**Robotic tube bending cell**

**Who and why**
- We bend tube for repair and refit jobs in our customers' halls. We build and maintain our own equipment.
- We need a cell in which a robot arm loads, feeds and turns tube at a rotary draw bending head. It stays for months, then moves on.
- 20 cells a year.

**The work**
- Steel tube up to 40 × 1.5 mm, 450 N/mm², 3 m long.
- Bend radii 40 to 120 mm, finished bends up to 180°, and two radii in one part without a tool change.
- A 90° bend within 1.5 s, dies closed.
- Tubes are fetched 0.8 m above the floor, up to 1.9 m from the arm's centre.
- 50 kg at the tool flange, gripper included.
- Feed positions repeat within 0.3 mm.

**Site**
- 400 V three-phase, 20 kW; air at 6 bar.
- 5 to 40 °C, dust and oil mist. No oil may reach the customer's floor.
- Concrete floors up to 10 mm out of level.

**Moving**
- One load, within 3.2 × 1.6 × 2.4 m and 2,600 kg.
- Our trucks' forks are 125 × 50 mm, at 770 mm centres.
- Bending again within one shift.

**Must fit**
- Tool flange ISO 9409-1-100-6-M8.
- Our die stacks: bore 35 H7, 18 mm key slot, seat ring 160/100 mm around a recess 13 mm deep, top groove up to 170 mm above the seat.
- Cabinet and fence come from our electrical group.

**Safety and service**
- ISO 10218-1 and EN 60204-1.
- After an emergency stop, one person can free any arm axis.
- 15 years of spares: every mechanical piece is a catalogue part or made to our drawings.

**Cost**
- Up to €190,000 a cell without cabinet; €80,000 for all tooling.

**Shop and suppliers**
- Machining, fabrication, sheet work, painting and fitting in house. Outside: foundries, forges, gear cutters, moulders, extruders, printing bureaus, heat treaters and electronics assemblers.

---

**What the tube asks for**

1. **Bending torque: 1.0 kN m.** A 40 × 1.5 tube has a plastic modulus of (40³ − 37³)/6 = 2,220 mm³; times 450 N/mm² that is 1.0 kN m. With about 70 mm between the die reactions, each die must press with 1.0/0.07 = 14 kN. I rate clamp and pressure die at 15 kN, with 30 kN peaks.

2. **Swing: 190°.** At radius 120 the tube springs back by M·R/(E·I) = 1.7 %, about 3° in 180°.

**One base, so that a move doesn't undo the setting**

3. **Arm and head share a welded base.** Two separate bases would be lighter to lift, but their offset would have to be measured again at every site. The heavy ends stand 1,410 mm apart, and the fork pockets' middle lies within 5 mm of halfway between. The pockets are 138 × 68 inside. Ten M24 screws level the deck, and ten bonded M20 anchors hold it.

4. **A folded plate column carries the arm.** It is 494 mm across with a 6 mm wall. The shoulder's rated 2.6 kN m tilts it by M·L/(E·I) = 0.03 mrad, or 0.06 mm at 2.1 m.

**Keeping 30 kN inside the head**

5. **Electric screws, not hydraulics.** A 44 mm cylinder at 200 bar would give 30 kN in less room, but it brings a power pack, hoses and an oil risk. A 7 N m servo, a 1:2 belt and a screw of 5 mm lead give 2π × 14 × 0.9/0.005 = 15.8 kN.

6. **The pressure box bolts to the side of the head's body.** Die forces thus close through the head and not through the stand. Six M12 screws and two pins hold its root.

7. **The spindle has its own bearing.** The pressure die acts up to 288 mm above the bearing's middle: 30 × 0.288 = 8.6 kN m. The wrist reducer's bearings, for comparison, take 1.65. A preloaded taper roller pair of 120 × 165 mm takes the tilt, and a 161:1 reducer below gives only torque. With its 1:2 belt, the motor needs about 4 of its 7 N m for 1.0 kN m.

8. **A free-standing 35 mm tool post.** A top stay would obstruct bent tube. The nut pulls with 220 kN, which keeps a 160/100 seat shut up to 6.1 kN m. Both dies at 15 kN tilt the highest groove with 30 × 0.17 = 5.1 kN m. The thread relief, 21.7 mm across, sees 595 N/mm², so the post is quenched and tempered 42CrMo4. Tightening adds torsion, which must be worked out before release.

9. **Strokes follow the die range.** The holders withdraw to 201 and 203 mm from the bend axis. With 35 mm of die behind the parting face, radius 120 opens by 46 mm for a 40 mm tube. The pressure die lifts by 100 mm to reach a second radius on the stack; the tall clamp holder carries dies for both levels.

10. **The pressure die travels with the tube.** A geared motor on a rack gives 72 × 0.95/0.02 = 3.4 kN over 250 mm. A needle bearing beyond the pinion supports its shaft.

**Holding a 3 m tube within 2.1 m of reach**

11. **The gripper holds the tube from the side.** Gripping the tail in line with the flange would let the last arm axis roll it. But for a bend at the front end of a 3 m tube, the tail lies 2.7 m from the arm's centre. So an open ring takes the tube through a 62 mm slot, and a geared servo turns the ring ±90°. Six V rollers guide it; five hold while the slot passes the sixth.

12. **An air cylinder closes the jaws.** Bore 80 at 6 bar gives 3.0 kN. Four grit pads in 120° vees, at a friction of 0.35, hold 48 N m. A 1.5 m bent leg needs 16 N m at rest.

**An arm that we can repair**

13. **We build the arm.** A bought robot would probably cost less at 20 a year, but its castings and gear units wouldn't be ours to replace. Here the reducers, motors and bearings are bought singly, a few with special shafts, and the castings and gears are made to our drawings.

14. **Links of 890 and 1,035 mm.** With the 175 mm shoulder offset, the wrist centre reaches 2.1 m.

15. **Motors beside the axes, hollow reducers in the joints.** Motors in line would force the cables outside, where tube could catch them. The spur gears sit ahead of the reducers: 0.24 mm of backlash at a 130 mm radius, divided by 40, is 0.1 mm at 2.1 m. Behind the reducer it would be 4 mm.

16. **Torque at the joints.** The main motors give 21 × 144 × 0.85 = 2.6 kN m, and the elbow 1.1 kN m. At full reach with the flange down, the payload alone takes 0.94 and 0.51 kN m; the links take much of the rest. At the wrist, 50 kg at the tube's line needs 50 × 9.81 × 0.452 = 222 N m of 235, and the wrist's own weight takes part of the rest.

17. **Iron near the waist, aluminium beyond the elbow.** Foot, turret and link arm are ductile iron for stiffness. The housings beyond are A356, since their weight acts on the longest levers.

18. **Stops.** The waist turns 370°, so a fixed stop won't do: a catch pushes a trailing block against soft aluminium slugs, renewed after a crash. Two buffers end the shoulder's swing.

**Cables and hand release**

19. The harness runs through the joints, and a slip ring feeds the gripper. An energy chain of 75 mm radius serves the clamp motor. All arm motors have spring brakes; with a key switch held, a six-key pad frees each by its own key from a buffered 24 V rail.

**Making, at 20 a year**

- **Sand castings:** ten arm and head bodies, with walls mostly 7 mm in aluminium and 10 mm or more in iron, and 3 mm of stock on milled faces. Die-casting tools would break the tooling budget.
- **Weldments:** base, column, stand, swing box, pressure box and brackets, in S235 and S355. Critical joint faces are milled or ground.
- **Gears:** 16MnCr5, hobbed, case-hardened and ground, then shrunk on keyed shafts. The gripper's toothed ring is 42CrMo4 and the rack C45.
- **Clamp and pressure carriages, die holders:** milled C45.
- **Covers:** nylon boxes and the belt covers of clamp and pressure slide are sintered, without moulds. The lift's cover is printed in clear PETG.
- **Shared bought parts:** one motor type serves bend, clamp and pressure; waist and shoulder share motor and reducer, as do roll and pitch, but for the reducer's input shaft.

**Assembly and service**

1. Level and anchor the base; bolt on column and stand.
2. Fit the head body, then neck and reducer from below, and spindle bearing with ground shims from above.
3. Add the swing arm, then the bend motor's tray. Its belt is tensioned in plain view before the guard closes.
4. Assemble the ball screws with their bearings at the bench; fit slides, follower and lift.
5. Build the arm from foot to flange, with motors and reducers as units; draw in the harness and close the covers.
6. Fit the gripper, fill the gear chambers, master the axes and test the stop circuit.

Belts are tensioned by slotted motor mounts. The loaded ball nuts are greased by a pump, the guide blocks by hand.

**Check against the brief**

- **Tube and torque:** 1.0 kN m is at the reducer's rating, with a 2.5 kN m peak; die friction comes on top, so the mean torque over a cycle must be worked out, and the friction is to be tested. The gripper's jaws hold tube of 38 to 40 mm; smaller sizes need their own pair, still to be drawn.
- **Radii and 180°:** the swing and die openings meet them, but 180° is missed with long free legs. The arm's centre is √(1.41² + 0.75²) = 1.6 m from the bend axis, so past about 110° a leg over about 1.4 m strikes the turret. The order of bends must keep such legs shorter, or the head must move. At radius 40 the leg comes back 80 mm from the tube, inside the gripper's 116, so the arm must let go first. At radius 120 the follower ends after 250/120 rad = 119°; beyond that the tube slides along a standing die. At radius 40, the groove for a 40 mm tube leaves only 2.5 mm of die round the post. If it runs right round, the nut presses that wall with 220,000/295 = 746 N/mm², so the die's steel and hardness must be settled first. To be tested.
- **Two radii:** to be tested with each stack; the pressure die's holder, 88 mm high, must clear the other level's die.
- **90° in 1.5 s:** 1.0 s at 90°/s plus about 0.3 s of ramps; to be tested.
- **Reach:** met, 2.09 m at the wrist with the flange down over a tube at 0.8 m.
- **50 kg:** estimated at 90 % of rated shoulder and elbow torque with the flange down. With the flange level, 0.22 kN m more takes the elbow about a tenth past its rating, and shoulder and wrist are at their limits, so that pose can't be held for long. Whenever the arm stands still in it, the controller must let the brakes of shoulder, elbow and wrist carry the load, which costs a moment at each stop. Moves in it still overload the elbow: if its mean torque, yet to be worked out, passes 1.1 kN m, it needs a larger motor, and past 1.2 a larger reducer too. To be tested.
- **0.3 mm:** to be tested.
- **Power:** arm and gripper motors total 18.4 kW and head motors 11.3 kW, so they mustn't all run at full load together. The controller needs a limit that keeps the cell under 20 kW. To be tested.
- **Air:** met, 6 bar.
- **Dust, temperature and oil:** gaskets and seals are fitted; to be tested. The flat deck would let a leak run to the floor, over its edge or through its anchor holes, and needs a rim and sealed holes, or trays.
- **Floor:** met; 15 mm under the frame leaves 5 over a 10 mm rise.
- **Transport:** met, 2.87 × 1.42 m, about 2.05 m high with the arm over the head, about 2,300 kg.
- **Forks:** met, with 6.5 mm at each side.
- **One shift:** to be tested.
- **Tool flange:** met at the 63 mm pilot, the screws, the pin and the rim. The rim has the standard's 125 mm; at 118 mm, like the reducer's output behind it, tools couldn't centre on it.
- **Dies:** met at bore and key. At the top groove the post leaves 228.5 − 21.5 − 190 = 17 mm for the die's lip and the washer, to be checked on each stack. The seat ring overhangs the hub's flat by up to 6 mm. The post's nut, 36 mm across flats, needs a thick washer over the 35 mm bore, which each stack must bring.
- **Standards:** to be assessed with cabinet and fence.
- **Hand release:** provided; the link must be slung first. With someone trapped there's no time for that, and a freed link could sink onto them. So a hand-cranked rack jack for 3 t, which has no oil to spill, must stand ready at each cell, for one person to force a link off them against its held brake. At 0.3 m from the shoulder's axis it gives 29.4 × 0.3 = 8.8 kN m. Less a load of 2.6 kN m, that leaves 6.2 to slip the brake, or 43 N m at the motor before gear friction. The motor's peak is 63, so the maker must state the brake's greatest torque, and the jack be chosen to suit. Jack and footing aren't in the model yet. To be tested.
- **Spares:** met for the pieces made to our drawings; 15 years of supply for reducers and motors is still to be agreed with their makers.
- **Cost and tooling:** not costed. Shared drives, sand castings and mould-free covers serve them.

Open weak spots: in the top groove, clamp and pressure die together mustn't press with more than 6.1/0.17 = 36 kN, or the stack's seat opens. Each is held only to 30, so their sum needs a limit too. The pressure die's front guide blocks have a static safety of only about 2 at 30 kN; their maker must confirm that, or the peak must come down. When the last bend starts, about 0.41 m of tube must stand behind the bend axis, for the gripper to clear the follower plate, and up to 0.13 m more for a bend that outruns the follower; whether the parts allow that is still to be asked. Only the controller limits the elbow, the wrist axes, the tube's roll, the bend, the clamp and the pressure slide's way back. The risk assessment must show whether that is enough for the others. For the elbow it isn't, as a control fault or a freed brake could swing the forearm past its range and onto someone. It needs fixed stops, as the shoulder has, and that need is missed. At 175°/s, 50 kg at the tube's line, 1.49 m from the elbow, brings 50 × 4.5²/2 = 0.5 kJ, and the forearm's own weight adds to it. Still to be worked out are a lug on the link arm, stops that take this energy within the 75° that the elbow's range of 285° leaves free, and their footing on the aluminium arm housing. Two corners of the arm housing may shrink porous, so the first castings will be sawn open.

The model printed after this text doesn't have the elbow's fixed stops yet.

design.py (build123d, millimetres) builds the pieces and their assembly, and ends with product, the parts list, where each made piece names the folder of its shop programs. Its other words: bodies: what moves as one, the first standing still; joins: how the copies of a body hold; joints: a tree, each at 0 in the pose drawn; stops: copies that meet at the end of a range; couples: gears, screws, belts and cables; followers: pushed along until they touch; cables: drawn only; order: each copy with the way it comes from, and how far; show: about six seconds of the product at work; stands: false if it is held, hung or bolted down; mounted: what a wall, door or bench holds; pushed: stays until it is moved on; yearly: how many are made in a year; spec: the ratings, loads, sizes and flows of such a product; drives: what moves each axis; tools: tool points with their payload; tolerances: datums, sizes and fits that matter, by piece. Part 1 of 7:

FILE: design.py
"""Robotic tube bending cell: a six-axis arm on a pedestal and a five-axis bending head on a stand, on one base."""

import math
from functools import cache, wraps
from types import SimpleNamespace as Sizes

from build123d import *


# ---------------------------------------------------------------- base
BASE_X, BASE_Y = (-440, 1860), (-800, 550)
BASE_MID = (sum(BASE_X) / 2, sum(BASE_Y) / 2)
DECK_TOP, DECK_T = 125, 30
PAD_TOP, PAD_T = 119, 20
TUBE_H, TUBE_W, TUBE_WALL, TUBE_INSET = 80, 40, 4, 5
TUBE_Z = DECK_TOP - DECK_T - TUBE_H / 2
FORK_W, FORK_WALL, FORK_PITCH = 150, 6, 770
FORK_X = [BASE_MID[0] + side * FORK_PITCH / 2 for side in (-1, 1)]
PEDESTAL_PAD = ((-355, 355), (-355, 355))
STAND_PAD = ((1070, 1750), (-500, 395))
LEVEL_ROW, LEVEL_OUTER, LEVEL_INNER, ANCHOR_STEP = 598, 1010, 290, 66
LEVEL_POINTS = [(BASE_MID[0] + side * x, BASE_MID[1] + y) for side in (-1, 1) for x, rows in ((LEVEL_OUTER, (-1, 1)), (LEVEL_INNER, (-1, 0, 1))) for y in [LEVEL_ROW * row for row in rows]]
ANCHOR_POINTS = [(x + math.copysign(ANCHOR_STEP, x - BASE_MID[0]) * (1 if abs(x - BASE_MID[0]) > LEVEL_INNER else -1), y) for x, y in LEVEL_POINTS]

# ---------------------------------------------------------------- pedestal and stand
PEDESTAL_TOP, PEDESTAL_FOOT_T, PEDESTAL_TOP_T = 870, 30, 40
SKIM, GRIND, SEAT = 1, 0.4, 2  # what is milled or ground off a weldment's joint faces, and how deep a rail lies in its seat
COLUMN_HALF, COLUMN_FLAT, COLUMN_T, COLUMN_BEND = 247, 137, 6, 12
COLUMN_Z = (PAD_TOP + PEDESTAL_FOOT_T, PEDESTAL_TOP + GRIND - PEDESTAL_TOP_T)
STAND_X, STAND_TOP, STAND_T = 1410, 925, 20
STAND_FLOOR = PAD_TOP + STAND_T
STAND_HALF, STAND_Y = 330, (-490, 385)
WALL_IN, WALL_OUT = 140, 160
WALL_FRONT, WALL_TOE, WALL_KNEE, WALL_HEEL = -290, -468, 478, 190
GUSSET_Y, BACK_Y, BACK_T = -220, 340, 40
HOIST_AT, TRIM_T = (312, 895), 4

# ---------------------------------------------------------------- arm: links and pose
SHOULDER_BACK, SHOULDER_UP, LINK_L, ELBOW_OFFSET, FOREARM_L, FLANGE_L = 175, 520, 890, 50, 1035, 185
WAIST_TURN, LINK_RISE, FOREARM_DIP = -9.7, 33, 14.3
WALL_AL, WALL_IRON, COVER_LUG, STOCK = 7, 10, (12, 8), 3  # cast walls; the lugs for a cover's screws, wide and thick, which freeze with the wall; and machining stock

# Hollow reducers. Origin on the axis in the case's seat, +z toward the output. Inner sizes
MAIN = Sizes(flange=384, thick=24, body=320, deep=50, drum=330, face=54, pilot=170, case=(24, 356, 10), out=(12, 240, 12), sleeve=100, tube=70, tube_end=104, seal=90, ratio=40,
             module=2, teeth=130, pinion=36, gear_z=(-82, -56), roof=-88, start=0, drain=(-104, 0))
ELBOW = Sizes(flange=222, thick=20, body=180, deep=42, drum=184, face=34, pilot=96, case=(16, 204, 8), out=(8, 134, 12), sleeve=65, tube=45, tube_end=90, seal=60, ratio=45,
              module=2, teeth=84, pinion=26, gear_z=(-70, -48), roof=-76)
WRIST = Sizes(flange=176, thick=16, body=138, deep=36, drum=140, face=20, pilot=60, case=(12, 162, 5), out=(8, 96, 8), sleeve=40, tube=28, tube_end=60, seal=0, ratio=40,
              module=1.5, teeth=60, pinion=20, gear_z=(-55, -41), roof=-58)
HAND = Sizes(flange=142, thick=12, body=108, deep=14, drum=118, face=36, pilot=40, case=(12, 130, 5), out=(8, 78, 6), sleeve=40, tube=28, tube_end=40, seal=0, ratio=30,
             module=1.5, teeth=60, pinion=20, gear_z=(-32, -18), roof=-35)
BEND = Sizes(flange=182, thick=22, body=146, deep=28, drum=150, face=32, pilot=60, case=(12, 166, 8), out=(8, 96, 12), sleeve=25, tube=0, ratio=161)

# Servo motors. Origin in the flange face, the shaft toward -z, the plugs toward +x. Bolt circles and pilots to IEC 60072, or the makers' common ones
MAIN_MOTOR = Sizes(side=140, long=240, flange=14, pilot=130, pcd=165, screw=10, shaft=32, reach=58, torque=21, peak=63, kg=19, cap_screws=4)
ELBOW_MOTOR = Sizes(side=110, long=160, flange=12, pilot=95, pcd=130, screw=8, shaft=22, reach=48, torque=9, peak=27, kg=8.5)
WRIST_MOTOR = Sizes(side=80, long=122, flange=10, pilot=70, pcd=90, screw=5, shaft=14, reach=40, torque=2.4, peak=7.2, kg=3.1)
HAND_MOTOR = Sizes(side=60, long=125, flange=8, pilot=50, pcd=70, screw=4, shaft=14, reach=26, torque=1.6, peak=4.8, kg=1.9)
HEAD_MOTOR = Sizes(side=100, long=295, flange=12, pilot=95, pcd=115, screw=8, shaft=20, reach=48, torque=7, peak=21, kg=10)
LIFT_MOTOR = Sizes(side=72, long=185, flange=10, pilot=60, pcd=75, screw=6, shaft=12, reach=38, torque=2, peak=6, kg=3.2, tapped=True)
FOLLOWER_MOTOR = Sizes(side=72, long=375, flange=10, pilot=50, pcd=82, screw=5, shaft=20, reach=65, torque=72, peak=180, kg=7, gearbox=140, journal=18)
ROLL_MOTOR = Sizes(side=90, long=235, flange=10, pilot=50, pcd=100, screw=6, shaft=16, reach=31, torque=12, peak=32, kg=5.2)

WAIST_SEAT, WAIST_MOTOR_ANGLE, WAIST_PAD = 236, 7.5, 378
SHOULDER_SEAT, SHOULDER_MOTOR_ANGLE, SHOULDER_PAD = 58, 38, -122
ELBOW_SEAT, ELBOW_MOTOR_ANGLE, ELBOW_PAD = 148, 210, 52
HOUSING_FRONT, ROLL_SEAT, ROLL_PAD = 205, 305, 226
PITCH_SEAT, PITCH_SIDE, PITCH_PAD, PITCH_BELT_L, PITCH_BELT_W = -24, -82, -56, 180, 15
TURN_SEAT, TURN_PAD = -135, -92
FOOT_T, DUCT_END, BOX_TOP = 28, 250, 210
HOOD = Sizes(flange=(140, 74), hood=(120, 54), cut_out=(112, 46), holes=(130, 46), gland=34)  # a modular connector of size 24 B, for six modules of 34 x 14.6; its length
# The waist turns more than once round, so its catch pushes a trailing stop along a slot in a box on the foot
STOP_Y, STOP_Z, STOP_TRAVEL, STOP_SIZE, STOP_NOSE, STOP_TOP, CATCH_T, CATCH_W = 182, (138, 164), 47, (46, 30), (26, 20), 186, 14, 28
# At each end of the slot a slug of soft aluminium is upset by 20, with 50 to 90 kN: that is the 1.2 kJ of the loaded arm at full speed. It is renewed after a crash
SLUG_D, SLUG_L, SLUG_CRUSH, STOP_COVER_T, STOP_COVER_W, STOP_COVER_END, STOP_EAR = 24, 43, 20, 8, 42, 12, (28, 84)
STOP_ROOM = STOP_TRAVEL + STOP_SIZE[0] / 2 + SLUG_L
STOP_EAR_X = (STOP_ROOM + STOP_COVER_END - STOP_EAR[0], STOP_ROOM + STOP_COVER_END)
BUFFER_R, BUFFER_ANGLES, BUFFER_D, BUFFER_L = 228, (-16, 260), 44, 52  # the shoulder's stops, which the link arm's lug strikes
LINK_SHOULDER_Y, LINK_ELBOW_Y = (SHOULDER_SEAT + MAIN.face, 218), (ELBOW_SEAT + ELBOW.face, 232)
HUB_FLOOR = 22
SEAM_AT, SEAM_TURN, GASKET_T, GASKET_FREE = (-8, -110), 144, 2, 2.5  # the arm cover's seam, in plan, and its gasket, squeezed and free
FOAM_FREE = 3  # the printed covers take gaskets of closed-cell foam, which a cast face and few screws can squeeze
PANEL_SEAT, PITCH_COVER_SEAT = SHOULDER_PAD - GASKET_T, PITCH_SIDE - GASKET_T
CAP_AT, CAP_LEAN, CAP_LIP = (13, 86), 27, 17  # the wrist cap's seam, seen along x, and how high its screws' wells are closed

# ---------------------------------------------------------------- gripper (origin on the tube's axis)
GRIP_DROP, GRIP_Y, GRIP_R, GRIP_TOP, GRIP_BAR_T, ADAPTER_T = 267, (-35, 5), 116, 212, 12, 9
RING_MODULE, RING_TEETH, RING_PINION, RING_Y, RING_RIM, RING_BORE, RING_FACE = 1.5, 110, 30, (-25, -12), 150, 54, GRIP_Y[0] - 1
RING_SLOT, SLOT_MID = 62, -9  # the tube comes in 11 off the axis, with 6.5 of room to each open jaw, and the arm steps it over into the fixed one
ROLLER_D, ROLLER_ANGLES = 42, (10, 45, 135, 170, 225, 315)  # five hold the ring while its slot passes the sixth
VEE_DEEP, VEE_Y, VEE_LAND = 3, -30.5, 0.3  # the rollers run in a groove of 90 degrees, and so take the ring's thrust and tilt too
WORK_D, JAW_VEE, JAW_HALF, JAW_OPEN, JAW_STROKE, JAW_BACK, JAW_L, JAW_LIP = 40, 120, 14, 22, 25, -62, 60, (7, 26)  # jaws for the largest tube; the lip leads it in, so wide and to such a depth
CYLINDER_SIDE, CYLINDER_HOLES, CYLINDER_X, ROD_D, ROD_THREAD = 96, 72, (-157, -78), 20, 12  # ISO 21287, bore 80
JAW_WALL_T, JAW_FOOT, JAW_RAIL_X, JAW_RAIL_Z, JAW_PLATE_T = 14, (-45, 23), (-44, 62), 52, 14  # the foot of the cylinder's bracket: its toe and thickness
JAW_PAD = Sizes(long=56, span=(8, 16), thick=1.5)  # span: along the flank, from the apex
JAW_APEX, JAW_DIP, JAW_MID = (WORK_D / 2 + JAW_PAD.thick) / math.sin(math.radians(JAW_VEE / 2)), JAW_HALF / math.tan(math.radians(JAW_VEE / 2)), RING_FACE - JAW_FOOT[1] - CYLINDER_SIDE / 2
SLIP_RING_D, SLIP_RING_Z = 30, (GRIP_TOP + GRIP_BAR_T, GRIP_DROP + 6)  # in the adapter, up to the floor of the flange's recess

# ---------------------------------------------------------------- bending head (origin on the floor under the bend axis)
BEND_Y, NOSE_D, BODY_Z, BEND_SEAT, NECK_D, NECK_END = -750, 210, (778, 922), 812, 90, 742
BODY_END = WALL_FRONT - BEND_Y
BED_Z, HUB_TOP, HUB_FLAT, HUB_COVER_T, DIE_KEY_T = (925, 945), 1000, 74, 1.5, 12
SPINDLE_BEARING, SPINDLE_INSET, SPINDLE_Z, SPINDLE_COLLAR = (120, 165, 68), 6, BEND_SEAT + BEND.face, 150  # bore, outside, width, and how much narrower the outer ring is at each end
INNER_SHIM_T, OUTER_SHIM_T, SPINDLE_COVER_D, SPINDLE_COVER_T, SPINDLE_THROAT = 6 - GRIND, 2 - GRIND, 202, 10, 153
INNER_RING_Z = (SPINDLE_Z + INNER_SHIM_T, SPINDLE_Z + INNER_SHIM_T + SPINDLE_BEARING[2])
OUTER_RING_Z = (INNER_RING_Z[0] + SPINDLE_INSET, INNER_RING_Z[1] - SPINDLE_INSET)
NOSE_FLOOR, NOSE_ROOF, NECK_TOP = OUTER_RING_Z[1] - OUTER_SHIM_T, BEND_SEAT + BEND.thick, BODY_Z[0] - 4  # under the outer shim, over the reducer's flange, and where the neck's flange begins
POST_D, POST_Z, POST_SEAT, POST_THREAD, POST_PITCH = 35, (904, 1230), 940, 24, 1.5
TENON_W, TENON_Y, TENON_H = 16, (-93, -57), 8  # under the die key
SWING_HALF, SWING_FLOOR, SWING_BOX_X, SWING_T = 78, 757, (150, 608), 15
GUARD_Z, GUARD_W, GUARD_LID_T, GUARD_END, BEND_MOTOR_Y = (682, 733), 112, 2, 366, 560
TRAY_TRAVEL, TRAY_POSTS, TRAY_POST_W, TRAY_WASHER_T = 4, [(0, 413), (0, 444)], 30, 4  # the bend motor's tray shifts so far each way
GUARD_POSTS, LID_POSTS, TENSION_LUG_Y, JACK_Z = [(0, 146), (0, 174)], [(0, 120), (0, 200)], (382, 392), 712
# An energy chain lies on its side under the head: the radius of its middle, its height and width, its fixed end, and the middle of its bend at rest
CHAIN_R, CHAIN_H, CHAIN_W, CHAIN_END_L, CHAIN_FIXED_Y, CHAIN_BEND_Y, TROUGH_T = 75, 15, 18, 24, 146, 286, 3
LID_TOP = GUARD_Z[1] + GUARD_LID_T
TROUGH_FLOOR = LID_TOP + TROUGH_T
SLIDE_MOTOR_Z, MOTOR_PLATE_T, COVER_W, COVER_DEEP = 846, 10, 106, 58
SCREW_D, SCREW_LEAD, SCREW_L, JOURNAL_D, NUT_D, THRUST_D, THRUST_L = 32, 5, 400, 25, 44, 52, 30
NUT_L, BELT_TRAVEL = 54, 2  # a motor shifts so far each way to tension its belt
NECK_BEARING, LIFT_BEARING = (25, 52, 15), (12, 55, 25)  # bore, outside, width
SMALL_PULLEY, LARGE_PULLEY, BELT_W, BELT_T = 44, 88, 25, 2.5
CLAMP_SCREW_Z, CLAMP_RAIL_Y, CLAMP_X, CLAMP_TOP = 974, 56, (78, 370), 1002
CLAMP_BLOCK_X, CLAMP_END, CLAMP_HALF = (120, 328), 545, 80
PRESS_Y, PRESS_HALF, PRESS_BOX_X, PRESS_BED_Z, PRESS_FLOOR = 175, 65, (124, 945), (920, 940), 766
PRESS_SCREW_Z, PRESS_X, PRESS_NUT_X, PRESS_BLOCK_X, PRESS_END = 1037, (400, 723), 620, (470, 665), 865
FOLLOWER_X, FOLLOWER_Y, FOLLOWER_Z, FOLLOWER_STEP = (228, 248), (30, 450), (1045, 1310), (270, 1232)
FOLLOWER_RAIL_Z, FOLLOWER_BLOCK_Y, FOLLOWER_PINION_Z = (1065, 1205), (78, 172), 1123
CARRIER_X, SPACER_X, BRACKET_X = (290, 315), (315, 325), (325, 340)
BEND_RANGE, CLAMP_STROKE, PRESS_STROKE, FOLLOWER_STROKE, LIFT_STROKE = 190, 135, 100, 250, 100
PRESS_BACK = 45  # the pressure slide also goes back from where it stands; like the clamp, it then opens the largest dies for the tube
PRESS_OVERRUN, FOLLOWER_OVERRUN, LIFT_OVERRUN = 5, 2, 3  # from the end of a stroke to its stop
STOP_PIN_AT, STOP_PIN_D, STOP_PIN_L, STOP_SLOT_DEEP = (100, 1126), 20, 70, 6
RACK_MODULE, RACK_PINION, RACK_W, RACK_H, RISER = 2, 20, 20, 25, 20
PINION_BEARING, PINION_RACE, PINION_BRACKET_X, PINION_LIP = (20, 32, 16), 24, (FOLLOWER_X[1] + 1, CARRIER_X[0]), 1  # bore, outside, width
LIFT_SCREW_AT, LIFT_MOTOR_AT, LIFT_RAIL_Y, LIFT_Z, LIFT_PLATE_T, LIFT_PULLEY = (198, 155), (385, 71), (62, 222), (1062, 1150), 15, 40
LIFT_PULLEY_Z, LIFT_PULLEY_L = LIFT_PLATE_T + 3, 19
# Profile rails: width, height, hole pitch and screw; their blocks: width, length, top, hole pitches and screw.
RAIL_20 = Sizes(wide=20, high=18, pitch=60, screw=5, block=(44, 78), top=30, holes=(36, 32), block_screw=5, thread=8)
JAW_GUIDE = Sizes(**vars(RAIL_20) | dict(pitch=30))
RAIL_45 = Sizes(wide=45, high=38, pitch=105, screw=12, block=(86, 140), top=60, holes=(60, 60), block_screw=10, thread=17)
ROLLER_30 = Sizes(wide=28, high=28, pitch=40, screw=8, block=(60, 110), top=42, holes=(40, 40), block_screw=8, thread=12)
ROLLER_35 = Sizes(wide=34, high=31, pitch=40, screw=8, block=(70, 92), top=48, holes=(26, 50), block_screw=8, thread=16)
CLAMP_RAIL_X, PRESS_RAIL_X, LIFT_RAIL_Z = (76, 530), (290, 850), (1046, 1286)
PRESS_RAIL_ROOM = 0.4  # beside the rail in its seat
FOLLOWER_RAIL_Y, FOLLOWER_TAIL = (FOLLOWER_Y[0], 454), 16  # the rails run on past their last screw, for the rear blocks at the stroke's end
CLAMP_SEAT, PRESS_SEAT, FOLLOWER_SEAT, LIFT_SEAT = BED_Z[1] - SEAT, PRESS_BED_Z[1] - SEAT, FOLLOWER_X[1] - SEAT, FOLLOWER_X[0] + SEAT
CLAMP_UNDER, PRESS_UNDER = CLAMP_SEAT + RAIL_20.top, PRESS_SEAT + RAIL_45.top

# ---------------------------------------------------------------- where each link stands
FLOOR = Location()
STAND = Pos(STAND_X, 0, 0)
HEAD = Pos(STAND_X, BEND_Y, 0)
FOOT = Pos(0, 0, PEDESTAL_TOP)
TURRET = FOOT * Rot(0, 0, WAIST_TURN)
LINK = TURRET * Pos(-SHOULDER_BACK, 0, SHOULDER_UP) * Rot(0, -LINK_RISE, 0)
ARM = LINK * Pos(LINK_L, 0, 0) * Rot(0, LINK_RISE + FOREARM_DIP, 0) * Pos(0, 0, -ELBOW_OFFSET)
FOREARM = ARM * Pos(FOREARM_L, 0, 0)
WRIST_BODY = FOREARM * Rot(0, -FOREARM_DIP, 0)
FLANGE = WRIST_BODY * Pos(0, 0, -FLANGE_L) * Rot(0, 0, -WAIST_TURN)
GRIP = FLANGE * Pos(0, 0, -GRIP_DROP)
X, Y, Z = Vector(1, 0, 0), Vector(0, 1, 0), Vector(0, 0, 1)


def facing(at, way, toward):
    """A place at a point, with its z along way and its x toward."""
    return Plane(at, x_dir=toward, z_dir=way).location


def polar(r, angle, at=(0, 0)):
    return (at[0] + r * math.cos(math.radians(angle)), at[1] + r * math.sin(math.radians(angle)))


def centres(gear):
    return gear.module * (gear.teeth + gear.pinion) / 2


def in_xz(angle):
    return Vector(math.cos(math.radians(angle)), 0, math.sin(math.radians(angle)))


SHOULDER_AT = (-SHOULDER_BACK, SHOULDER_UP)
WAIST_MOTOR_AT = polar(centres(MAIN), WAIST_MOTOR_ANGLE)
SHOULDER_MOTOR_AT = polar(centres(MAIN), SHOULDER_MOTOR_ANGLE, SHOULDER_AT)
ELBOW_MOTOR_AT = polar(centres(ELBOW), ELBOW_MOTOR_ANGLE, (0, ELBOW_OFFSET))
RING_CENTRES = RING_MODULE * (RING_TEETH + RING_PINION) / 2

# The reducers; x points at the motor.
A1 = TURRET * Rot(0, 0, WAIST_MOTOR_ANGLE) * facing((0, 0, WAIST_SEAT), -Z, X)
A2 = TURRET * facing((-SHOULDER_BACK, SHOULDER_SEAT, SHOULDER_UP), Y, in_xz(SHOULDER_MOTOR_ANGLE))
A3 = ARM * facing((0, ELBOW_SEAT, ELBOW_OFFSET), Y, in_xz(ELBOW_MOTOR_ANGLE))
A4 = ARM * facing((ROLL_SEAT, 0, 0), X, -Z)
A5 = FOREARM * facing((0, PITCH_SEAT, 0), Y, -X)
A6 = WRIST_BODY * facing((0, 0, TURN_SEAT), -Z, Y)
A1_OUT = FOOT * facing((0, 0, WAIST_SEAT), -Z, X)
A2_OUT = LINK * facing((0, SHOULDER_SEAT, 0), Y, X)
A3_OUT = LINK * facing((LINK_L, ELBOW_SEAT, 0), Y, -X)
A5_OUT = WRIST_BODY * facing((0, PITCH_SEAT, 0), Y, -X)
A6_OUT = FLANGE * facing((0, 0, TURN_SEAT + FLANGE_L), -Z, X)
B1 = HEAD * Pos(0, 0, BEND_SEAT)

# The motors.
M1 = TURRET * facing((*WAIST_MOTOR_AT, WAIST_PAD), Z, -Y)
M2 = TURRET * facing((SHOULDER_MOTOR_AT[0], SHOULDER_PAD, SHOULDER_MOTOR_AT[1]), -Y, X)
M3 = ARM * facing((ELBOW_MOTOR_AT[0], ELBOW_PAD, ELBOW_MOTOR_AT[1]), -Y, -X)
M4 = ARM * facing((ROLL_PAD, 0, -centres(WRIST)), -X, -Y)
M5 = FOREARM * facing((-PITCH_BELT_L, PITCH_PAD, 0), Y, -X)
M6 = WRIST_BODY * facing((0, centres(HAND), TURN_PAD), Z, Y)
M_ROLL = GRIP * facing((0, GRIP_Y[1], RING_CENTRES), Y, Z)
M_BEND = HEAD * facing((0, BEND_MOTOR_Y, GUARD_Z[0]), -Z, Y)
M_CLAMP = HEAD * facing((SWING_BOX_X[1], 0, SLIDE_MOTOR_Z), -X, Z)
M_PRESS = HEAD * facing((PRESS_BOX_X[1], PRESS_Y, SLIDE_MOTOR_Z), -X, Z)
M_FOLLOWER = HEAD * facing((CARRIER_X[1], PRESS_Y, FOLLOWER_PINION_Z), X, Y)
M_LIFT = HEAD * facing((*LIFT_MOTOR_AT, FOLLOWER_Z[1]), -Z, X)


def meshing(motor, wheel, teeth):
    """The motor's shaft, turned so that a gap of its pinion faces the wheel's axis."""
    to = (motor.inverse() * wheel).position
    return motor * Rot(0, 0, math.degrees(math.atan2(to.Y, to.X)) + 180 / teeth)


R1, R2, R3 = meshing(M1, A1, MAIN.pinion), meshing(M2, A2, MAIN.pinion), meshing(M3, A3, ELBOW.pinion)
R4, R6, R_ROLL = meshing(M4, A4, WRIST.pinion), meshing(M6, A6, HAND.pinion), meshing(M_ROLL, GRIP, RING_PINION)
R_FOLLOWER = HEAD * facing((CARRIER_X[1], PRESS_Y, FOLLOWER_PINION_Z), X, Z)

# The clamp's and the pressure slide's ball screws: origin where the thread meets the bearing, z toward the pulley.
BEARING_BACK = 43
CLAMP_SCREW = HEAD * facing((SWING_BOX_X[1] + MOTOR_PLATE_T - BEARING_BACK, 0, CLAMP_SCREW_Z), X, Y)
PRESS_SCREW = HEAD * facing((PRESS_BOX_X[1] + MOTOR_PLATE_T - BEARING_BACK, PRESS_Y, PRESS_SCREW_Z), X, Y)
CLAMP_NUT = HEAD * facing((CLAMP_X[1], 0, CLAMP_SCREW_Z), X, Y)
PRESS_NUT = HEAD * facing((PRESS_X[1], PRESS_Y, PRESS_SCREW_Z), X, Y)
LIFT_SCREW = HEAD * Pos(*LIFT_SCREW_AT, FOLLOWER_Z[1])
LIFT_NUT = HEAD * Pos(*LIFT_SCREW_AT, LIFT_Z[1])
# Rails: origin under the first end, x along, z up from the seat. Blocks: origin in the seat under their middle.
CLAMP_RAILS = [HEAD * Pos(CLAMP_RAIL_X[0], side * CLAMP_RAIL_Y, CLAMP_SEAT) for side in (-1, 1)]
CLAMP_BLOCKS = [HEAD * Pos(x, side * CLAMP_RAIL_Y, CLAMP_SEAT) for side in (-1, 1) for x in CLAMP_BLOCK_X]
PRESS_RAILS = [HEAD * Pos(PRESS_RAIL_X[0], PRESS_Y, PRESS_SEAT)]
PRESS_BLOCKS = [HEAD * Pos(x, PRESS_Y, PRESS_SEAT) for x in PRESS_BLOCK_X]
FOLLOWER_RAILS = [HEAD * facing((FOLLOWER_SEAT, FOLLOWER_Y[0], z), X, Y) for z in FOLLOWER_RAIL_Z]
FOLLOWER_BLOCKS = [HEAD * facing((FOLLOWER_SEAT, y, z), X, Y) for z in FOLLOWER_RAIL_Z for y in FOLLOWER_BLOCK_Y]
LIFT_RAILS = [HEAD * facing((LIFT_SEAT, y, LIFT_RAIL_Z[0]), -X, Z) for y in LIFT_RAIL_Y]
LIFT_BLOCKS = [HEAD * facing((LIFT_SEAT, y, sum(LIFT_Z) / 2), -X, Z) for y in LIFT_RAIL_Y]
JAW_RAIL = GRIP * facing((JAW_RAIL_X[0], RING_FACE, JAW_RAIL_Z), -Y, X)
JAW_BLOCK = JAW_RAIL * Pos(JAW_GUIDE.block[1] / 2, 0, 0)
# The seams: z points into the cover.
SEAM = ARM * facing((*SEAM_AT, 0), (*polar(1, SEAM_TURN + 90), 0), (*polar(1, SEAM_TURN), 0))
CAP_SEAM = WRIST_BODY * facing((0, *CAP_AT), (0, *polar(1, CAP_LEAN)), X)

# ---------------------------------------------------------------- materials and finishes
S235, S355, SHEET, IRON, CAST_AL, AL = "mild steel S235", "structural steel S355", "steel DC01", "ductile iron", "aluminium A356", "aluminium 6061-T6"
GEAR_STEEL, ALLOY, C45, SOFT_AL = "case-hardening steel 16MnCr5", "alloy steel 42CrMo4", "steel C45", "aluminium 1050-H14"
ORANGE, SLATE, COAL, BLUE, YELLOW = "#e27d18 paint", "#55595c paint", "#333436 paint", "#4a90b2 paint", "#b7b41c paint"
GREY, PALE, MOTOR_GREY, GEAR_GREY, TAUPE = "#96938f paint", "#b4b4b8 paint", "#545659 paint", "#6c7073 paint", "#716e69 paint"

# ---------------------------------------------------------------- features
# Metric coarse threads: pitch, clearance hole, counterbore, cap head across, key.
METRIC = {3: (0.5, 3.4, 6.5, 5.5, 2.5), 4: (0.7, 4.5, 8, 7, 3), 5: (0.8, 5.5, 10, 8.5, 4), 6: (1, 6.6, 11, 10, 5), 8: (1.25, 9, 15, 13, 6), 10: (1.5, 11, 18, 16, 8),
          12: (1.75, 13.5, 20, 18, 10), 16: (2, 17.5, 26, 24, 14), 20: (2.5, 22, 33, 30, 17), 24: (3, 25, 40, 36, 19)}
KEYS = {12: (4, 1.8), 14: (5, 2.3), 16: (5, 2.3), 20: (6, 2.8), 22: (6, 2.8), 25: (8, 3.3), 32: (10, 3.3), 40: (12, 2.2), 65: (8, 3.3), 100: (10, 3.3)}  # DIN 6885, the low form on hollow shafts: width, depth in the hub
PRESS_FIT, RING_FIT, SLIP_FIT, LEAD_IN = 0.03, 0.02, 0.06, 1  # RING_FIT: the middle of N7, or of H7, for a bearing's outer ring
EDGE_BREAK, CAST_BEVEL, SPOT_FACE = 0.3, 1.5, (25, 2)  # on the cut edges of frame plates, not drawn; what milling leaves of the bevel that is cast on a rim; an oil plug's seat, across and deep
PIECES, FEATURES, SCREWS, _open = {}, {}, {}, []
CUT, KEEP = Mode.SUBTRACT, Mode.INTERSECT


def piece(name, at, **entry):
    """Lists a piece, and notes its blank, cuts and holes as it is built. at: where its first copy stands."""
    def listed(make):
        PIECES[name] = entry

        @cache
        @wraps(make)
        def built():
            FEATURES[name] = Sizes(at=at, blank=None, profile=None, teeth=None, keyway=None, cuts=[], holes=[], chamfers=[])
            _open.append(FEATURES[name])
            part = make()
            work = _open.pop()
            work.blank = work.blank or part
            threads = [{"male": False, "d": h.tap, "pitch": h.pitch or METRIC[h.tap][0], "from": list(h.at), "to": list(h.at + h.way * h.tap_depth)} for h in work.holes if h.tap]
            if threads and ("bought" in entry or max(thread["d"] for thread in threads) >= 20):
                entry["threads"] = entry.get("threads", []) + threads
            return part
        built.name = name
        return built
    return listed


def made(name, at, material, finish, **more):
    return piece(name, at, folder=name.lower().replace(" ", "_"), material=material, finish=finish, **more)


def bought(name, sold_as, finish, kg=None, at=FLOOR, **more):
    return piece(name, at, bought=sold_as, finish=finish, **({"grams": round(kg * 1000)} if kg else {}), **more)


def circle(d, at=(0, 0)):
    return Sizes(d=d, at=at)


def rect(u, v, r=0):
    return [(u[0], v[0], r), (u[1], v[0], r), (u[1], v[1], r), (u[0], v[1], r)]


def about(size, mid=0):
    return (mid - size / 2, mid + size / 2)


def square(side, at=(0, 0), r=0):
    return rect(about(side, at[0]), about(side, at[1]), r)


def stadium(a, b, wide):
    """A round-ended outline about the centres a and b."""
    angle = math.degrees(math.atan2(b[1] - a[1], b[0] - a[0]))
    return [(*polar(wide / math.sqrt(2), angle + turn, end), wide / 2) for end, turn in ((b, -45), (b, 45), (a, 135), (a, 225))]


def octagon(half, flat, r=0):
    return [(u, v, r) for u, v in ((half, -flat), (half, flat), (flat, half), (-flat, half), (-half, flat), (-half, -flat), (-flat, -half), (flat, -half))]


def mirrored(half):
    """An outline from its right half, listed upward."""
    return [*half, *[(-u, *rest) for u, *rest in reversed(half)]]


def ring(count, d, at=(0, 0), start=0.5):
    return [polar(d / 2, 360 * (k + start) / count, at) for k in range(count)]


def grid(us, vs):
    return [(u, v) for u in us for v in vs]


def sketch(outline, plane):
    """A circle, or a polygon whose corners (u, v, radius) are rounded."""
    with BuildSketch(plane) as drawn:
        if isinstance(outline, Sizes):
            with Locations(outline.at):
                Circle(outline.d / 2)
        else:
            corners, bends = [Vector(c[0], c[1]) for c in outline], []
            for k, corner in enumerate(corners):
                r = outline[k][2] if len(outline[k]) > 2 else 0
                back, on = (corners[k - 1] - corner).normalized(), (corners[(k + 1) % len(corners)] - corner).normalized()
                half = math.radians(back.get_angle(on)) / 2
                bends.append((corner + back * r / math.tan(half), corner + (back + on).normalized() * r * (1 / math.sin(half) - 1), corner + on * r / math.tan(half)) if r else (corner,))
            with BuildLine():
                for before, bend in zip([bends[-1], *bends], bends):
                    if (before[-1] - bend[0]).length > 1e-4:
                        Line(before[-1], bend[0])
                    if len(bend) > 1:
                        ThreePointArc(*bend)
            make_face()
    return drawn.sketch


def level(axis, at):
    """The plane across an axis; its outlines are in (y, z), (x, z) or (x, y)."""
    return {"x": Plane.YZ.offset(at), "y": Plane.XZ.offset(-at), "z": Plane.XY.offset(at)}[axis]


def slab(outline, mode=Mode.ADD, place=FLOOR, **span):
    """Extrudes an outline along x, y or z, from one value to the other."""
    (axis, (start, end)), = span.items()
    plane = Plane(place * level(axis, start).location)
    way = (Pos(-place.position) * place * Pos(dict(x=X, y=Y, z=Z)[axis] * math.copysign(1, end - start))).position
    face = sketch(outline, plane)
    return face, way, extrude(face, abs(end - start), dir=way, mode=mode)


def block(x, y, z, mode=Mode.ADD):
    slab(rect(x, y), mode, z=z)


def turned(profile, place=FLOOR, mode=Mode.ADD):
    """Revolves a profile of (radius, z) about the z of a place."""
    _open[-1].profile = _open[-1].profile or profile
    revolve(sketch(profile, Plane(place * Plane.XZ.location)), Axis(place), mode=mode)


def sleeve(inner, outer, z, edge=0.0):
    """The profile of a ring or disc with broken edges."""
    a, b, (low, high) = inner / 2, outer / 2, z
    if not edge:
        return rect((a, b), z)
    inside = [(a + edge, high), (a, high - edge), (a, low + edge), (a + edge, low)] if a else [(0, high), (0, low)]
    return [(b - edge, low), (b, low + edge), (b, high - edge), (b - edge, high), *inside]


def flow(axis, rows, mode=Mode.ADD, wall=0, ruled=False):
    """Lofts through rows (place on the axis, across from, to, high from, to, corner radius); with wall, the room inside."""
    loft([sketch(rect((u0 + wall, u1 - wall), (v0 + wall, v1 - wall), max(r - wall, 2)), level(axis, at)).face() for at, u0, u1, v0, v1, r in rows], ruled=ruled, mode=mode)


def machined():
    work = _open[-1]
    work.blank = work.blank or BuildPart._get_context().part
    return work


def mill(outline, island=None, place=FLOOR, **span):
    """A milled face, pocket or bore, from its floor out to its mouth. An island is left standing."""
    work, (start, end) = machined(), next(iter(span.values()))
    face, way, tool = slab(outline, Mode.PRIVATE, place, **span)
    if island:
        face = face - slab(island, Mode.PRIVATE, place, **span)[0]
        tool = extrude(face, abs(end - start), dir=way, mode=Mode.PRIVATE)
    work.cuts.append(Sizes(face=face, way=way, high=abs(end - start)))
    add(tool, mode=CUT)


def chamfered(d, deep, place, out=1):
    """The lead-in at the mouth of a bore or, with out=-1, at the end of a spigot; the place's z points out of the piece."""
    r = d / 2
    machined().chamfers.append(Sizes(at=place.position, way=Plane(place).z_dir, r=r, out=out, deep=deep))
    turned([(r - out / 2, -LEAD_IN - 0.5), (r + out * (LEAD_IN + 0.5), 0.5), (r - out / 2, 0.5)], place, CUT)


def bored(d, deep, place, over=0):
    """A milled bore with its lead-in. over: how far a raw face may stand above the place."""
    mill(circle(d), place=place, z=(-deep, over))
    chamfered(d, deep, place)


def seats(points, up=1, **at):
    """Places on a face across x, y or z, whose own z points out of it."""
    (axis, value), = at.items()
    plane = level(axis, value)
    return [facing(plane.from_local_coords(tuple(point)), dict(x=X, y=Y, z=Z)[axis] * up, plane.x_dir) for point in points]


def drill(d, depth, places, tap=0, tap_depth=0, flat=False, sink=0, ream=False, lead=1, pitch=0):
    """Holes into the places: drilled, flat-bottomed, reamed, tapped or countersunk."""
    work, r = machined(), d / 2
    mouth = [(tap / 2, lead), (tap / 2, -tap_depth), (r, -tap_depth)] if tap else [(sink / 2, lead), (sink / 2, 0), (r, r - sink / 2)] if sink else [(r, lead)]
    bit = revolve(sketch([(0, lead), *mouth, (r, -depth), (0, -depth - (0 if flat else 0.6 * r))], Plane.XZ), Axis.Z, mode=Mode.PRIVATE).solid()
    for place in places:
        work.holes.append(Sizes(at=place.position, way=-Plane(place).z_dir, d=d, depth=depth, tap=tap, tap_depth=tap_depth, flat=flat, sink=sink, ream=ream, pitch=pitch))
    add([place * bit for place in places], mode=CUT)


def tap(size, deep, places, fine=0):
    pitch = fine or METRIC[size][0]
    drill(round(size - pitch + 0.001, 1), deep + 2 * pitch, places, tap=size, tap_depth=deep, pitch=fine)


class Screws:
    """A set of like screws. grip: how much they clamp. sunk: how deep their heads lie."""

    def __init__(self, size, length, grip, frame, places, sunk=0, head="Screw"):
        self.size, self.length, self.grip, self.sunk, self.head = size, length, grip, sunk, head
        self.places = [each * place for each in (frame if isinstance(frame, list) else [frame]) for place in places]
        self.kind = f"{head} M{size}x{length}"
        listed = SCREWS.setdefault(self.kind, [])
        self.names = [f"{self.kind}-{len(listed) + k + 1}" for k in range(len(self.places))]
        listed += self.places
        standard = {"Screw": "ISO4762", "Flat screw": "ISO10642", "Button screw": "ISO7380"}[head]
        PIECES[self.kind] = {"bought": f"{standard} M{size}x{length}", "finish": "zinc steel"}

    def here(self, down=0, only=slice(None)):
        return [_open[-1].at.inverse() * place * Pos(0, 0, -down) for place in self.places[only]]


def passes(*sets, only=slice(None), below=0):
    """Clearance holes for the screws, with their counterbores or countersinks. below: how far under the heads this piece begins."""
    for screws in sets:
        _, clear, bore, *_ = METRIC[screws.size]
        if screws.sunk and not below:
            drill(bore, screws.sunk, screws.here(-screws.sunk, only), flat=True)
        drill(clear, screws.grip - below + 0.5, screws.here(below, only), sink=round(2.25 * screws.size, 1) if screws.head == "Flat screw" and not below else 0)


def holds(*sets, only=slice(None), through=0):
    """Tapped holes for the screws; through: the thickness of a wall that they are tapped right through."""
    for screws in sets:
        pitch = METRIC[screws.size][0]
        tap(screws.size, through + 2.5 * pitch if through else screws.length - screws.grip + 2 * pitch, screws.here(screws.grip, only))


def collars(screws, d):
    """Under a printed cover's screws: they stand on the metal, and so set the gasket's squeeze"""
    for place in screws.here(screws.grip):
        slab(circle(d), place=place, z=(0, GASKET_T))


def shrunk(shaft):
    """The bore of a keyed hub. Warmed to 180 C it grows by 0.18 percent, and slides on with 0.01 of play or more."""
    return shaft - (0.012 if shaft <= 25 else 0.02 if shaft <= 40 else PRESS_FIT)


def keyway(bore, z):
    wide, deep = KEYS[bore]
    machined().keyway = Sizes(wide=wide, to=bore / 2 + deep, z=z)
    block((0, bore / 2 + deep), about(wide), z, CUT)


def key(shaft, z):
    wide, deep = KEYS[shaft]
    block((shaft / 2 - 1.5, shaft / 2 + deep - 0.7), about(wide - 0.04), z)


def teeth(module, count, z):
    """Hobs involute teeth of 20 degrees into the blank, with a tooth on +x."""
    backlash, pitch_r = 0.06 * module, module * count / 2
    base, root, tip = pitch_r * math.cos(math.radians(20)), pitch_r - 1.25 * module, pitch_r + 1.1 * module
    involute = lambda r: math.degrees(math.tan(a := math.acos(min(base / r, 1))) - a)
    half_gap = lambda r: 90 / count + math.degrees(backlash / 2 / pitch_r) + involute(r) - involute(pitch_r)
    radii = [(low := max(base, root)), (low + tip) / 2, tip]
    with BuildSketch(Plane.XY.offset(z[0])) as gap:
        with BuildLine():
            flanks = [[polar(r, 180 / count + side * half_gap(r)) for r in radii] for side in (-1, 1)]
            floor = [polar(root, 180 / count + side * half_gap(low)) for side in (-1, 1)] if root < base else []
            for flank in flanks:
                ThreePointArc(*flank)
            Polyline(flanks[0][0], *floor, flanks[1][0])
            Line(flanks[0][-1], flanks[1][-1])
        make_face()
    machined().teeth = Sizes(module=module, count=count, z=z, backlash=backlash)
    cutter = extrude(gap.sketch, z[1] - z[0], dir=Z, mode=Mode.PRIVATE).solid()
    add([Rot(0, 0, 360 * k / count) * cutter for k in range(count)], mode=CUT)


# ---------------------------------------------------------------- screws; those under covers and inside
# All are grade 10.9 and, but for the earth screws, go in with thread-locking fluid, which also seals those that end in a gear chamber.
def case_holes(gear):
    return ring(*gear.case[:2], start=getattr(gear, "start", 0.5))


def case_screws(gear, frame, length, sunk=0, without=()):
    return Screws(gear.case[2], length, gear.thick - sunk, frame, seats([at for at in case_holes(gear) if at not in without], z=gear.thick - sunk), sunk)


def output_screws(gear, frame, length, grip, sunk):
    count, pcd, size = gear.out
    return Screws(size, length, grip, frame, seats(ring(count, pcd), z=gear.face + grip), sunk)


def through_screws(frame):
    """From behind, through a wrist reducer's output into the next link."""
    count, pcd, size = WRIST.out
    return Screws(size, 60, WRIST.deep + WRIST.face - 9, frame, seats(ring(count, pcd), -1, z=9 - WRIST.deep), 9)


def motor_screws(motor, frame, length):
    return Screws(motor.screw, length, motor.flange, frame, seats(ring(4, motor.pcd), z=motor.flange))


def rail_holes(rail, long):
    count = int((long - 24) // rail.pitch) + 1
    return [(long / 2 + (k - (count - 1) / 2) * rail.pitch, 0) for k in range(count)]


def rail_screws(rail, frames, span, length):
    sunk = rail.screw + 2
    return Screws(rail.screw, length, rail.high - sunk, frames, seats(rail_holes(rail, span[1] - span[0]), z=rail.high - sunk), sunk)


def block_screws(rail, frames, length, grip, sunk):
    return Screws(rail.block_screw, length, grip, frames, seats(grid(*map(about, rail.holes)), z=rail.top + grip), sunk)


PEDESTAL_BOLT, PEDESTAL_BOLT_STEP = 310, 160
pedestal_screws = Screws(12, 50, PEDESTAL_FOOT_T, FLOOR, seats([*grid(about(2 * PEDESTAL_BOLT), (-PEDESTAL_BOLT_STEP, 0, PEDESTAL_BOLT_STEP)), *grid((-PEDESTAL_BOLT_STEP, 0, PEDESTAL_BOLT_STEP), about(2 * PEDESTAL_BOLT)),
                                                                *grid(*[about(PEDESTAL_BOLT + PEDESTAL_BOLT_STEP)] * 2)], z=COLUMN_Z[0]), head="Flat screw")
stand_screws = Screws(12, 40, STAND_T, STAND, seats(grid(about(510), (-448, -294, 77, 183, 293)), z=STAND_FLOOR), head="Flat screw")
lid_screws = Screws(4, 12, TRIM_T, STAND, seats(grid(about(WALL_IN + WALL_OUT), (-230, 170)), z=STAND_TOP + TRIM_T), head="Flat screw")
HATCH = ((-150, 258), (620, 823))
hatch_screws = Screws(5, 12, 2, STAND, seats(grid((HATCH[0][0] + 18, HATCH[0][1] - 18), (HATCH[1][0] + 18, HATCH[1][1] - 18)), x=WALL_OUT + 2), head="Button screw")
TOE_LEAN = math.degrees(math.atan2(WALL_KNEE - WALL_HEEL, WALL_FRONT - WALL_TOE))
BARS = [STAND * facing((0, *polar(122, TOE_LEAN, (WALL_TOE, WALL_HEEL))), (0, *polar(1, TOE_LEAN + 90)), X), STAND * facing((0, WALL_FRONT, 545), -Y, X)]
bar_screws = Screws(4, 12, TRIM_T, BARS, seats(grid(about(WALL_IN + WALL_OUT), [0]), z=TRIM_T), head="Flat screw")
HOISTS = [STAND * facing((side * WALL_OUT, *HOIST_AT), X * side, Z) for side in (1, -1)]
hoist_screws = Screws(12, 45, 26, HOISTS, seats([(0, 0)], z=26))
PUMP = STAND * Pos(0, BACK_Y + BACK_T, 740)
pump_screws = Screws(8, 25, 10, PUMP, seats(grid(about(200), (15,)), y=10))
STAND_SOCKET = STAND * facing((0, BACK_Y + BACK_T, 400), Y, X)
stand_socket_screws = Screws(4, 12, 5, STAND_SOCKET, seats(grid(*map(about, HOOD.holes)), z=5))

FOOT_BOLTS = [(su * u, sv * v) for u, v in ((140, 186), (186, 140)) for su in (-1, 1) for sv in (-1, 1)]
FOOT_PINS = [(-226, 105), (226, -105)]
foot_screws = Screws(16, 45, 15, FOOT, seats(FOOT_BOLTS, z=15), FOOT_T - 15)
a1_output_screws = output_screws(MAIN, A1_OUT, 40, HUB_FLOOR, 3)
CATCH_HOLES = case_holes(MAIN)[11:15]
a1_case_screws, a2_case_screws = case_screws(MAIN, A1, 40, without=CATCH_HOLES), case_screws(MAIN, A2, 40)
catch_screws = Screws(10, 55, MAIN.thick + CATCH_T, A1, seats(CATCH_HOLES, z=MAIN.thick + CATCH_T))
stop_cover_screws = Screws(12, 40, STOP_Z[1] - STOP_Z[0] + STOP_COVER_T - 12, FOOT, seats(grid(about(sum(STOP_EAR_X)), about(58, STOP_Y)), z=STOP_Z[1] + STOP_COVER_T - 12), 12)
a2_output_screws = output_screws(MAIN, A2_OUT, 40, HUB_FLOOR, 3)
a3_case_screws = case_screws(ELBOW, A3, 35)
a3_output_screws = output_screws(ELBOW, A3_OUT, 35, HUB_FLOOR - 5, 3)
a4_case_screws, a5_case_screws, a6_case_screws = case_screws(WRIST, A4, 25, 3), case_screws(WRIST, A5, 25, 3), case_screws(HAND, A6, 20)
a4_output_screws, a5_output_screws = through_screws(A4), through_screws(A5_OUT)
a6_output_screws = output_screws(HAND, A6_OUT, 16, 7, 7)
m1_screws, m2_screws, m3_screws = motor_screws(MAIN_MOTOR, M1, 30), motor_screws(MAIN_MOTOR, M2, 30), motor_screws(ELBOW_MOTOR, M3, 25)
m4_screws, m5_screws, m6_screws = motor_screws(WRIST_MOTOR, M4, 20), motor_screws(WRIST_MOTOR, M5, 16), motor_screws(HAND_MOTOR, M6, 16)
box_screws = Screws(5, 20, 6 + GASKET_T, FOOT, seats(grid(about(150), (34, 192)), y=DUCT_END + 6 + GASKET_T), 150)
PANEL = ((-150, 40), (338, 532))
PANEL_WINDOW = rect((PANEL[0][0] + 24, PANEL[0][1] - 22), (PANEL[1][0] + 20, PANEL[1][1] - 11), 14)
panel_screws = Screws(5, 16, 3 + GASKET_T, TURRET, seats(grid((PANEL[0][0] + 11, PANEL[0][1] - 11), (PANEL[1][0] + 11, PANEL[1][1] - 11)), -1, y=PANEL_SEAT - 3))
BOARD_BOX = ((-122, 14), (362, 486))
board_box_screws = Screws(3, 12, 7 + GASKET_T, TURRET, seats([(BOARD_BOX[0][0] + 9, BOARD_BOX[1][1] - 16), (BOARD_BOX[0][1] - 9, BOARD_BOX[1][0] + 16)], -1, y=PANEL_SEAT - 10 - GASKET_T), 70)
BOARD_T, STANDOFF_H, POSITION_BOARD_SIZE, BRAKE_BOARD_SIZE = 1.6, 8, (96, 72), (116, 56)
POSITION_BOARD = TURRET * facing((-54, PANEL_SEAT - 3 - STANDOFF_H, 426), -Y, X)
BRAKE_BOARD = FOOT * facing((0, DUCT_END + STANDOFF_H, 173), Y, -X)
BRAKE_PLUG_X, KEYPAD_PLUG_Y, KEY_PLUG_X, DATA_PLUG, LUG_T, TOOTHED_T = 46, 19, 24, (16, -8), 1, 0.7
EARTHS = [FOOT * facing((-77, DUCT_END + 1, 90), Y, Z), STAND * facing((90, BACK_Y + GRIND, 400), -Y, Z)]  # a boss and a patch, ground bright and kept free of paint
EARTH_PATCH = 40
earth_screws = Screws(6, 12, LUG_T + TOOTHED_T, EARTHS, seats([(0, 0)], z=LUG_T + TOOTHED_T))  # these go in dry, and the joint is greased over


def board_holes(size):
    return grid(*[about(side - 8) for side in size])


def encoder_plug(k):
    return (12 * (k - 2.5), -23)


position_board_screws, brake_board_screws = (Screws(3, 6, BOARD_T, frame, seats(board_holes(size), z=BOARD_T)) for frame, size in ((POSITION_BOARD, POSITION_BOARD_SIZE), (BRAKE_BOARD, BRAKE_BOARD_SIZE)))
STANDOFFS = [place * Pos(0, 0, -BOARD_T - STANDOFF_H) for place in position_board_screws.places + brake_board_screws.places]
SHOULDER_LID_D, ELBOW_LID_D, SHOULDER_MOUTH, ELBOW_MOUTH = 306, 192, 272, 158
SHOULDER_LID_Y, ELBOW_LID_Y = [(y[1] + GASKET_T, y[1] + GASKET_T + 3) for y in (LINK_SHOULDER_Y, LINK_ELBOW_Y)]
shoulder_lid_screws = Screws(5, 12, 3 + GASKET_T, LINK, seats(ring(6, 288), y=SHOULDER_LID_Y[1]), head="Button screw")
elbow_lid_screws = Screws(5, 12, 3 + GASKET_T, LINK, seats(ring(6, 174, (LINK_L, 0)), y=ELBOW_LID_Y[1]), head="Button screw")
roll_housing_screws = Screws(8, 30, 16, ARM, seats(grid(about(190), (-48, -20, 8, 36)), x=HOUSING_FRONT + 16), 70)

COVER_POINTS = [(13, -72), (13, -10), (13, 50), (64, 114), (150, 127), (240, 131), (275, 104), (275, -4), (275, -84), (200, -105), (135, -96), (70, -90)]
cover_screws = Screws(5, 20, 8 + GASKET_T, SEAM, seats(COVER_POINTS, z=8 + GASKET_T), 130)
PITCH_COVER_POINTS = [*grid((-185, -145, -105, -50), about(160)), *[polar(80, a) for a in (-70, -23, 23, 70)], *[polar(80, a, (-PITCH_BELT_L, 0)) for a in (150, 210)]]
pitch_cover_screws = Screws(4, 16, 5 + GASKET_T, FOREARM, seats(PITCH_COVER_POINTS, -1, y=PITCH_COVER_SEAT - 5), 23)
pitch_plate_screws = Screws(5, 16, 6, FOREARM, seats(grid(about(50, -PITCH_BELT_L), about(106)), -1, y=PITCH_PAD - 6))
cap_screws = Screws(4, 16, 6 + GASKET_T, CAP_SEAM, seats([*grid(about(60), (17,)), *grid(about(135), (60,)), *grid(about(114), (150,))], z=6 + GASKET_T), 70)

adapter_screws = Screws(8, 20, ADAPTER_T, FLANGE, seats(ring(6, 100), -1, z=-ADAPTER_T), head="Flat screw")  # ISO 9409-1-100-6-M8
FLANGE_PIN = (50, 0)
GRIP_MID = sum(GRIP_Y) / 2
neck_screws = Screws(6, 25, GRIP_BAR_T, GRIP, seats(ring(6, 43), -1, z=GRIP_TOP), head="Flat screw")
GRIP_PINS = grid(about(96), (-5,))
grip_screws = Screws(6, 25, GRIP_BAR_T, GRIP, seats(grid(about(128), about(20, GRIP_MID)), z=GRIP_TOP + GRIP_BAR_T), head="Flat screw")
roll_motor_screws = motor_screws(ROLL_MOTOR, M_ROLL, 20)
ROLLER_R, ROLLER_L = RING_RIM / 2 - VEE_DEEP + VEE_LAND + ROLLER_D / 2 + 0.05, RING_Y[0] - GRIP_Y[0]
ROLLERS = [GRIP * place for place in seats([polar(ROLLER_R, angle) for angle in ROLLER_ANGLES], -1, y=RING_Y[0])]
roller_screws = Screws(8, 25, ROLLER_L, ROLLERS, seats([(0, 0)], z=ROLLER_L), head="Flat screw")
VALVE_X, VALVE_Z, VALVE_BACK = (-54, 44), (138, 205), -15
JAW_COIL = Sizes(r=16, pitch=15, turns=3.25, x=-62, z=96)  # of the leads to the jaw's cylinder
valve_screws = Screws(5, 40, 30, GRIP, seats(grid((32,), (155, 190)), -1, y=VALVE_BACK - 30), 5)
FIXED_JAW_Y = (JAW_MID - JAW_L / 2, RING_FACE)
jaw_screws = Screws(8, 100, FIXED_JAW_Y[1] - FIXED_JAW_Y[0] - 12, GRIP, seats(grid((42, 61), (0,)), -1, y=FIXED_JAW_Y[0] + 12), 12)
cylinder_screws = Screws(8, 80, CYLINDER_X[1] - CYLINDER_X[0] - 11, GRIP, seats(grid(about(CYLINDER_HOLES, JAW_MID), about(CYLINDER_HOLES)), -1, x=CYLINDER_X[0] + 11), 11)
jaw_bracket_screws = Screws(8, 30, 14, GRIP, seats(grid((-55,), (-19, 0, 19)), -1, y=RING_FACE - 14), JAW_FOOT[1] - 14)
jaw_rail_screws = rail_screws(JAW_GUIDE, JAW_RAIL, JAW_RAIL_X, 20)
moving_jaw_screws = block_screws(JAW_GUIDE, JAW_BLOCK, 20, JAW_PLATE_T, 0)
FLAG_POINTS = grid((-22, -6), (160,))
flag_screws = Screws(4, 10, 3, GRIP, seats(FLAG_POINTS, -1, x=-103))

FRONT_T = 30
body_screws = Screws(16, 55, FRONT_T - SKIM, HEAD, seats(grid((-70, 0, 70), (808, 892)), y=BODY_END + FRONT_T - SKIM))
BODY_PINS, ROOT_PINS = grid(about(140), (850,)), [(PRESS_Y - 82, 824), (PRESS_Y + 82, 876)]
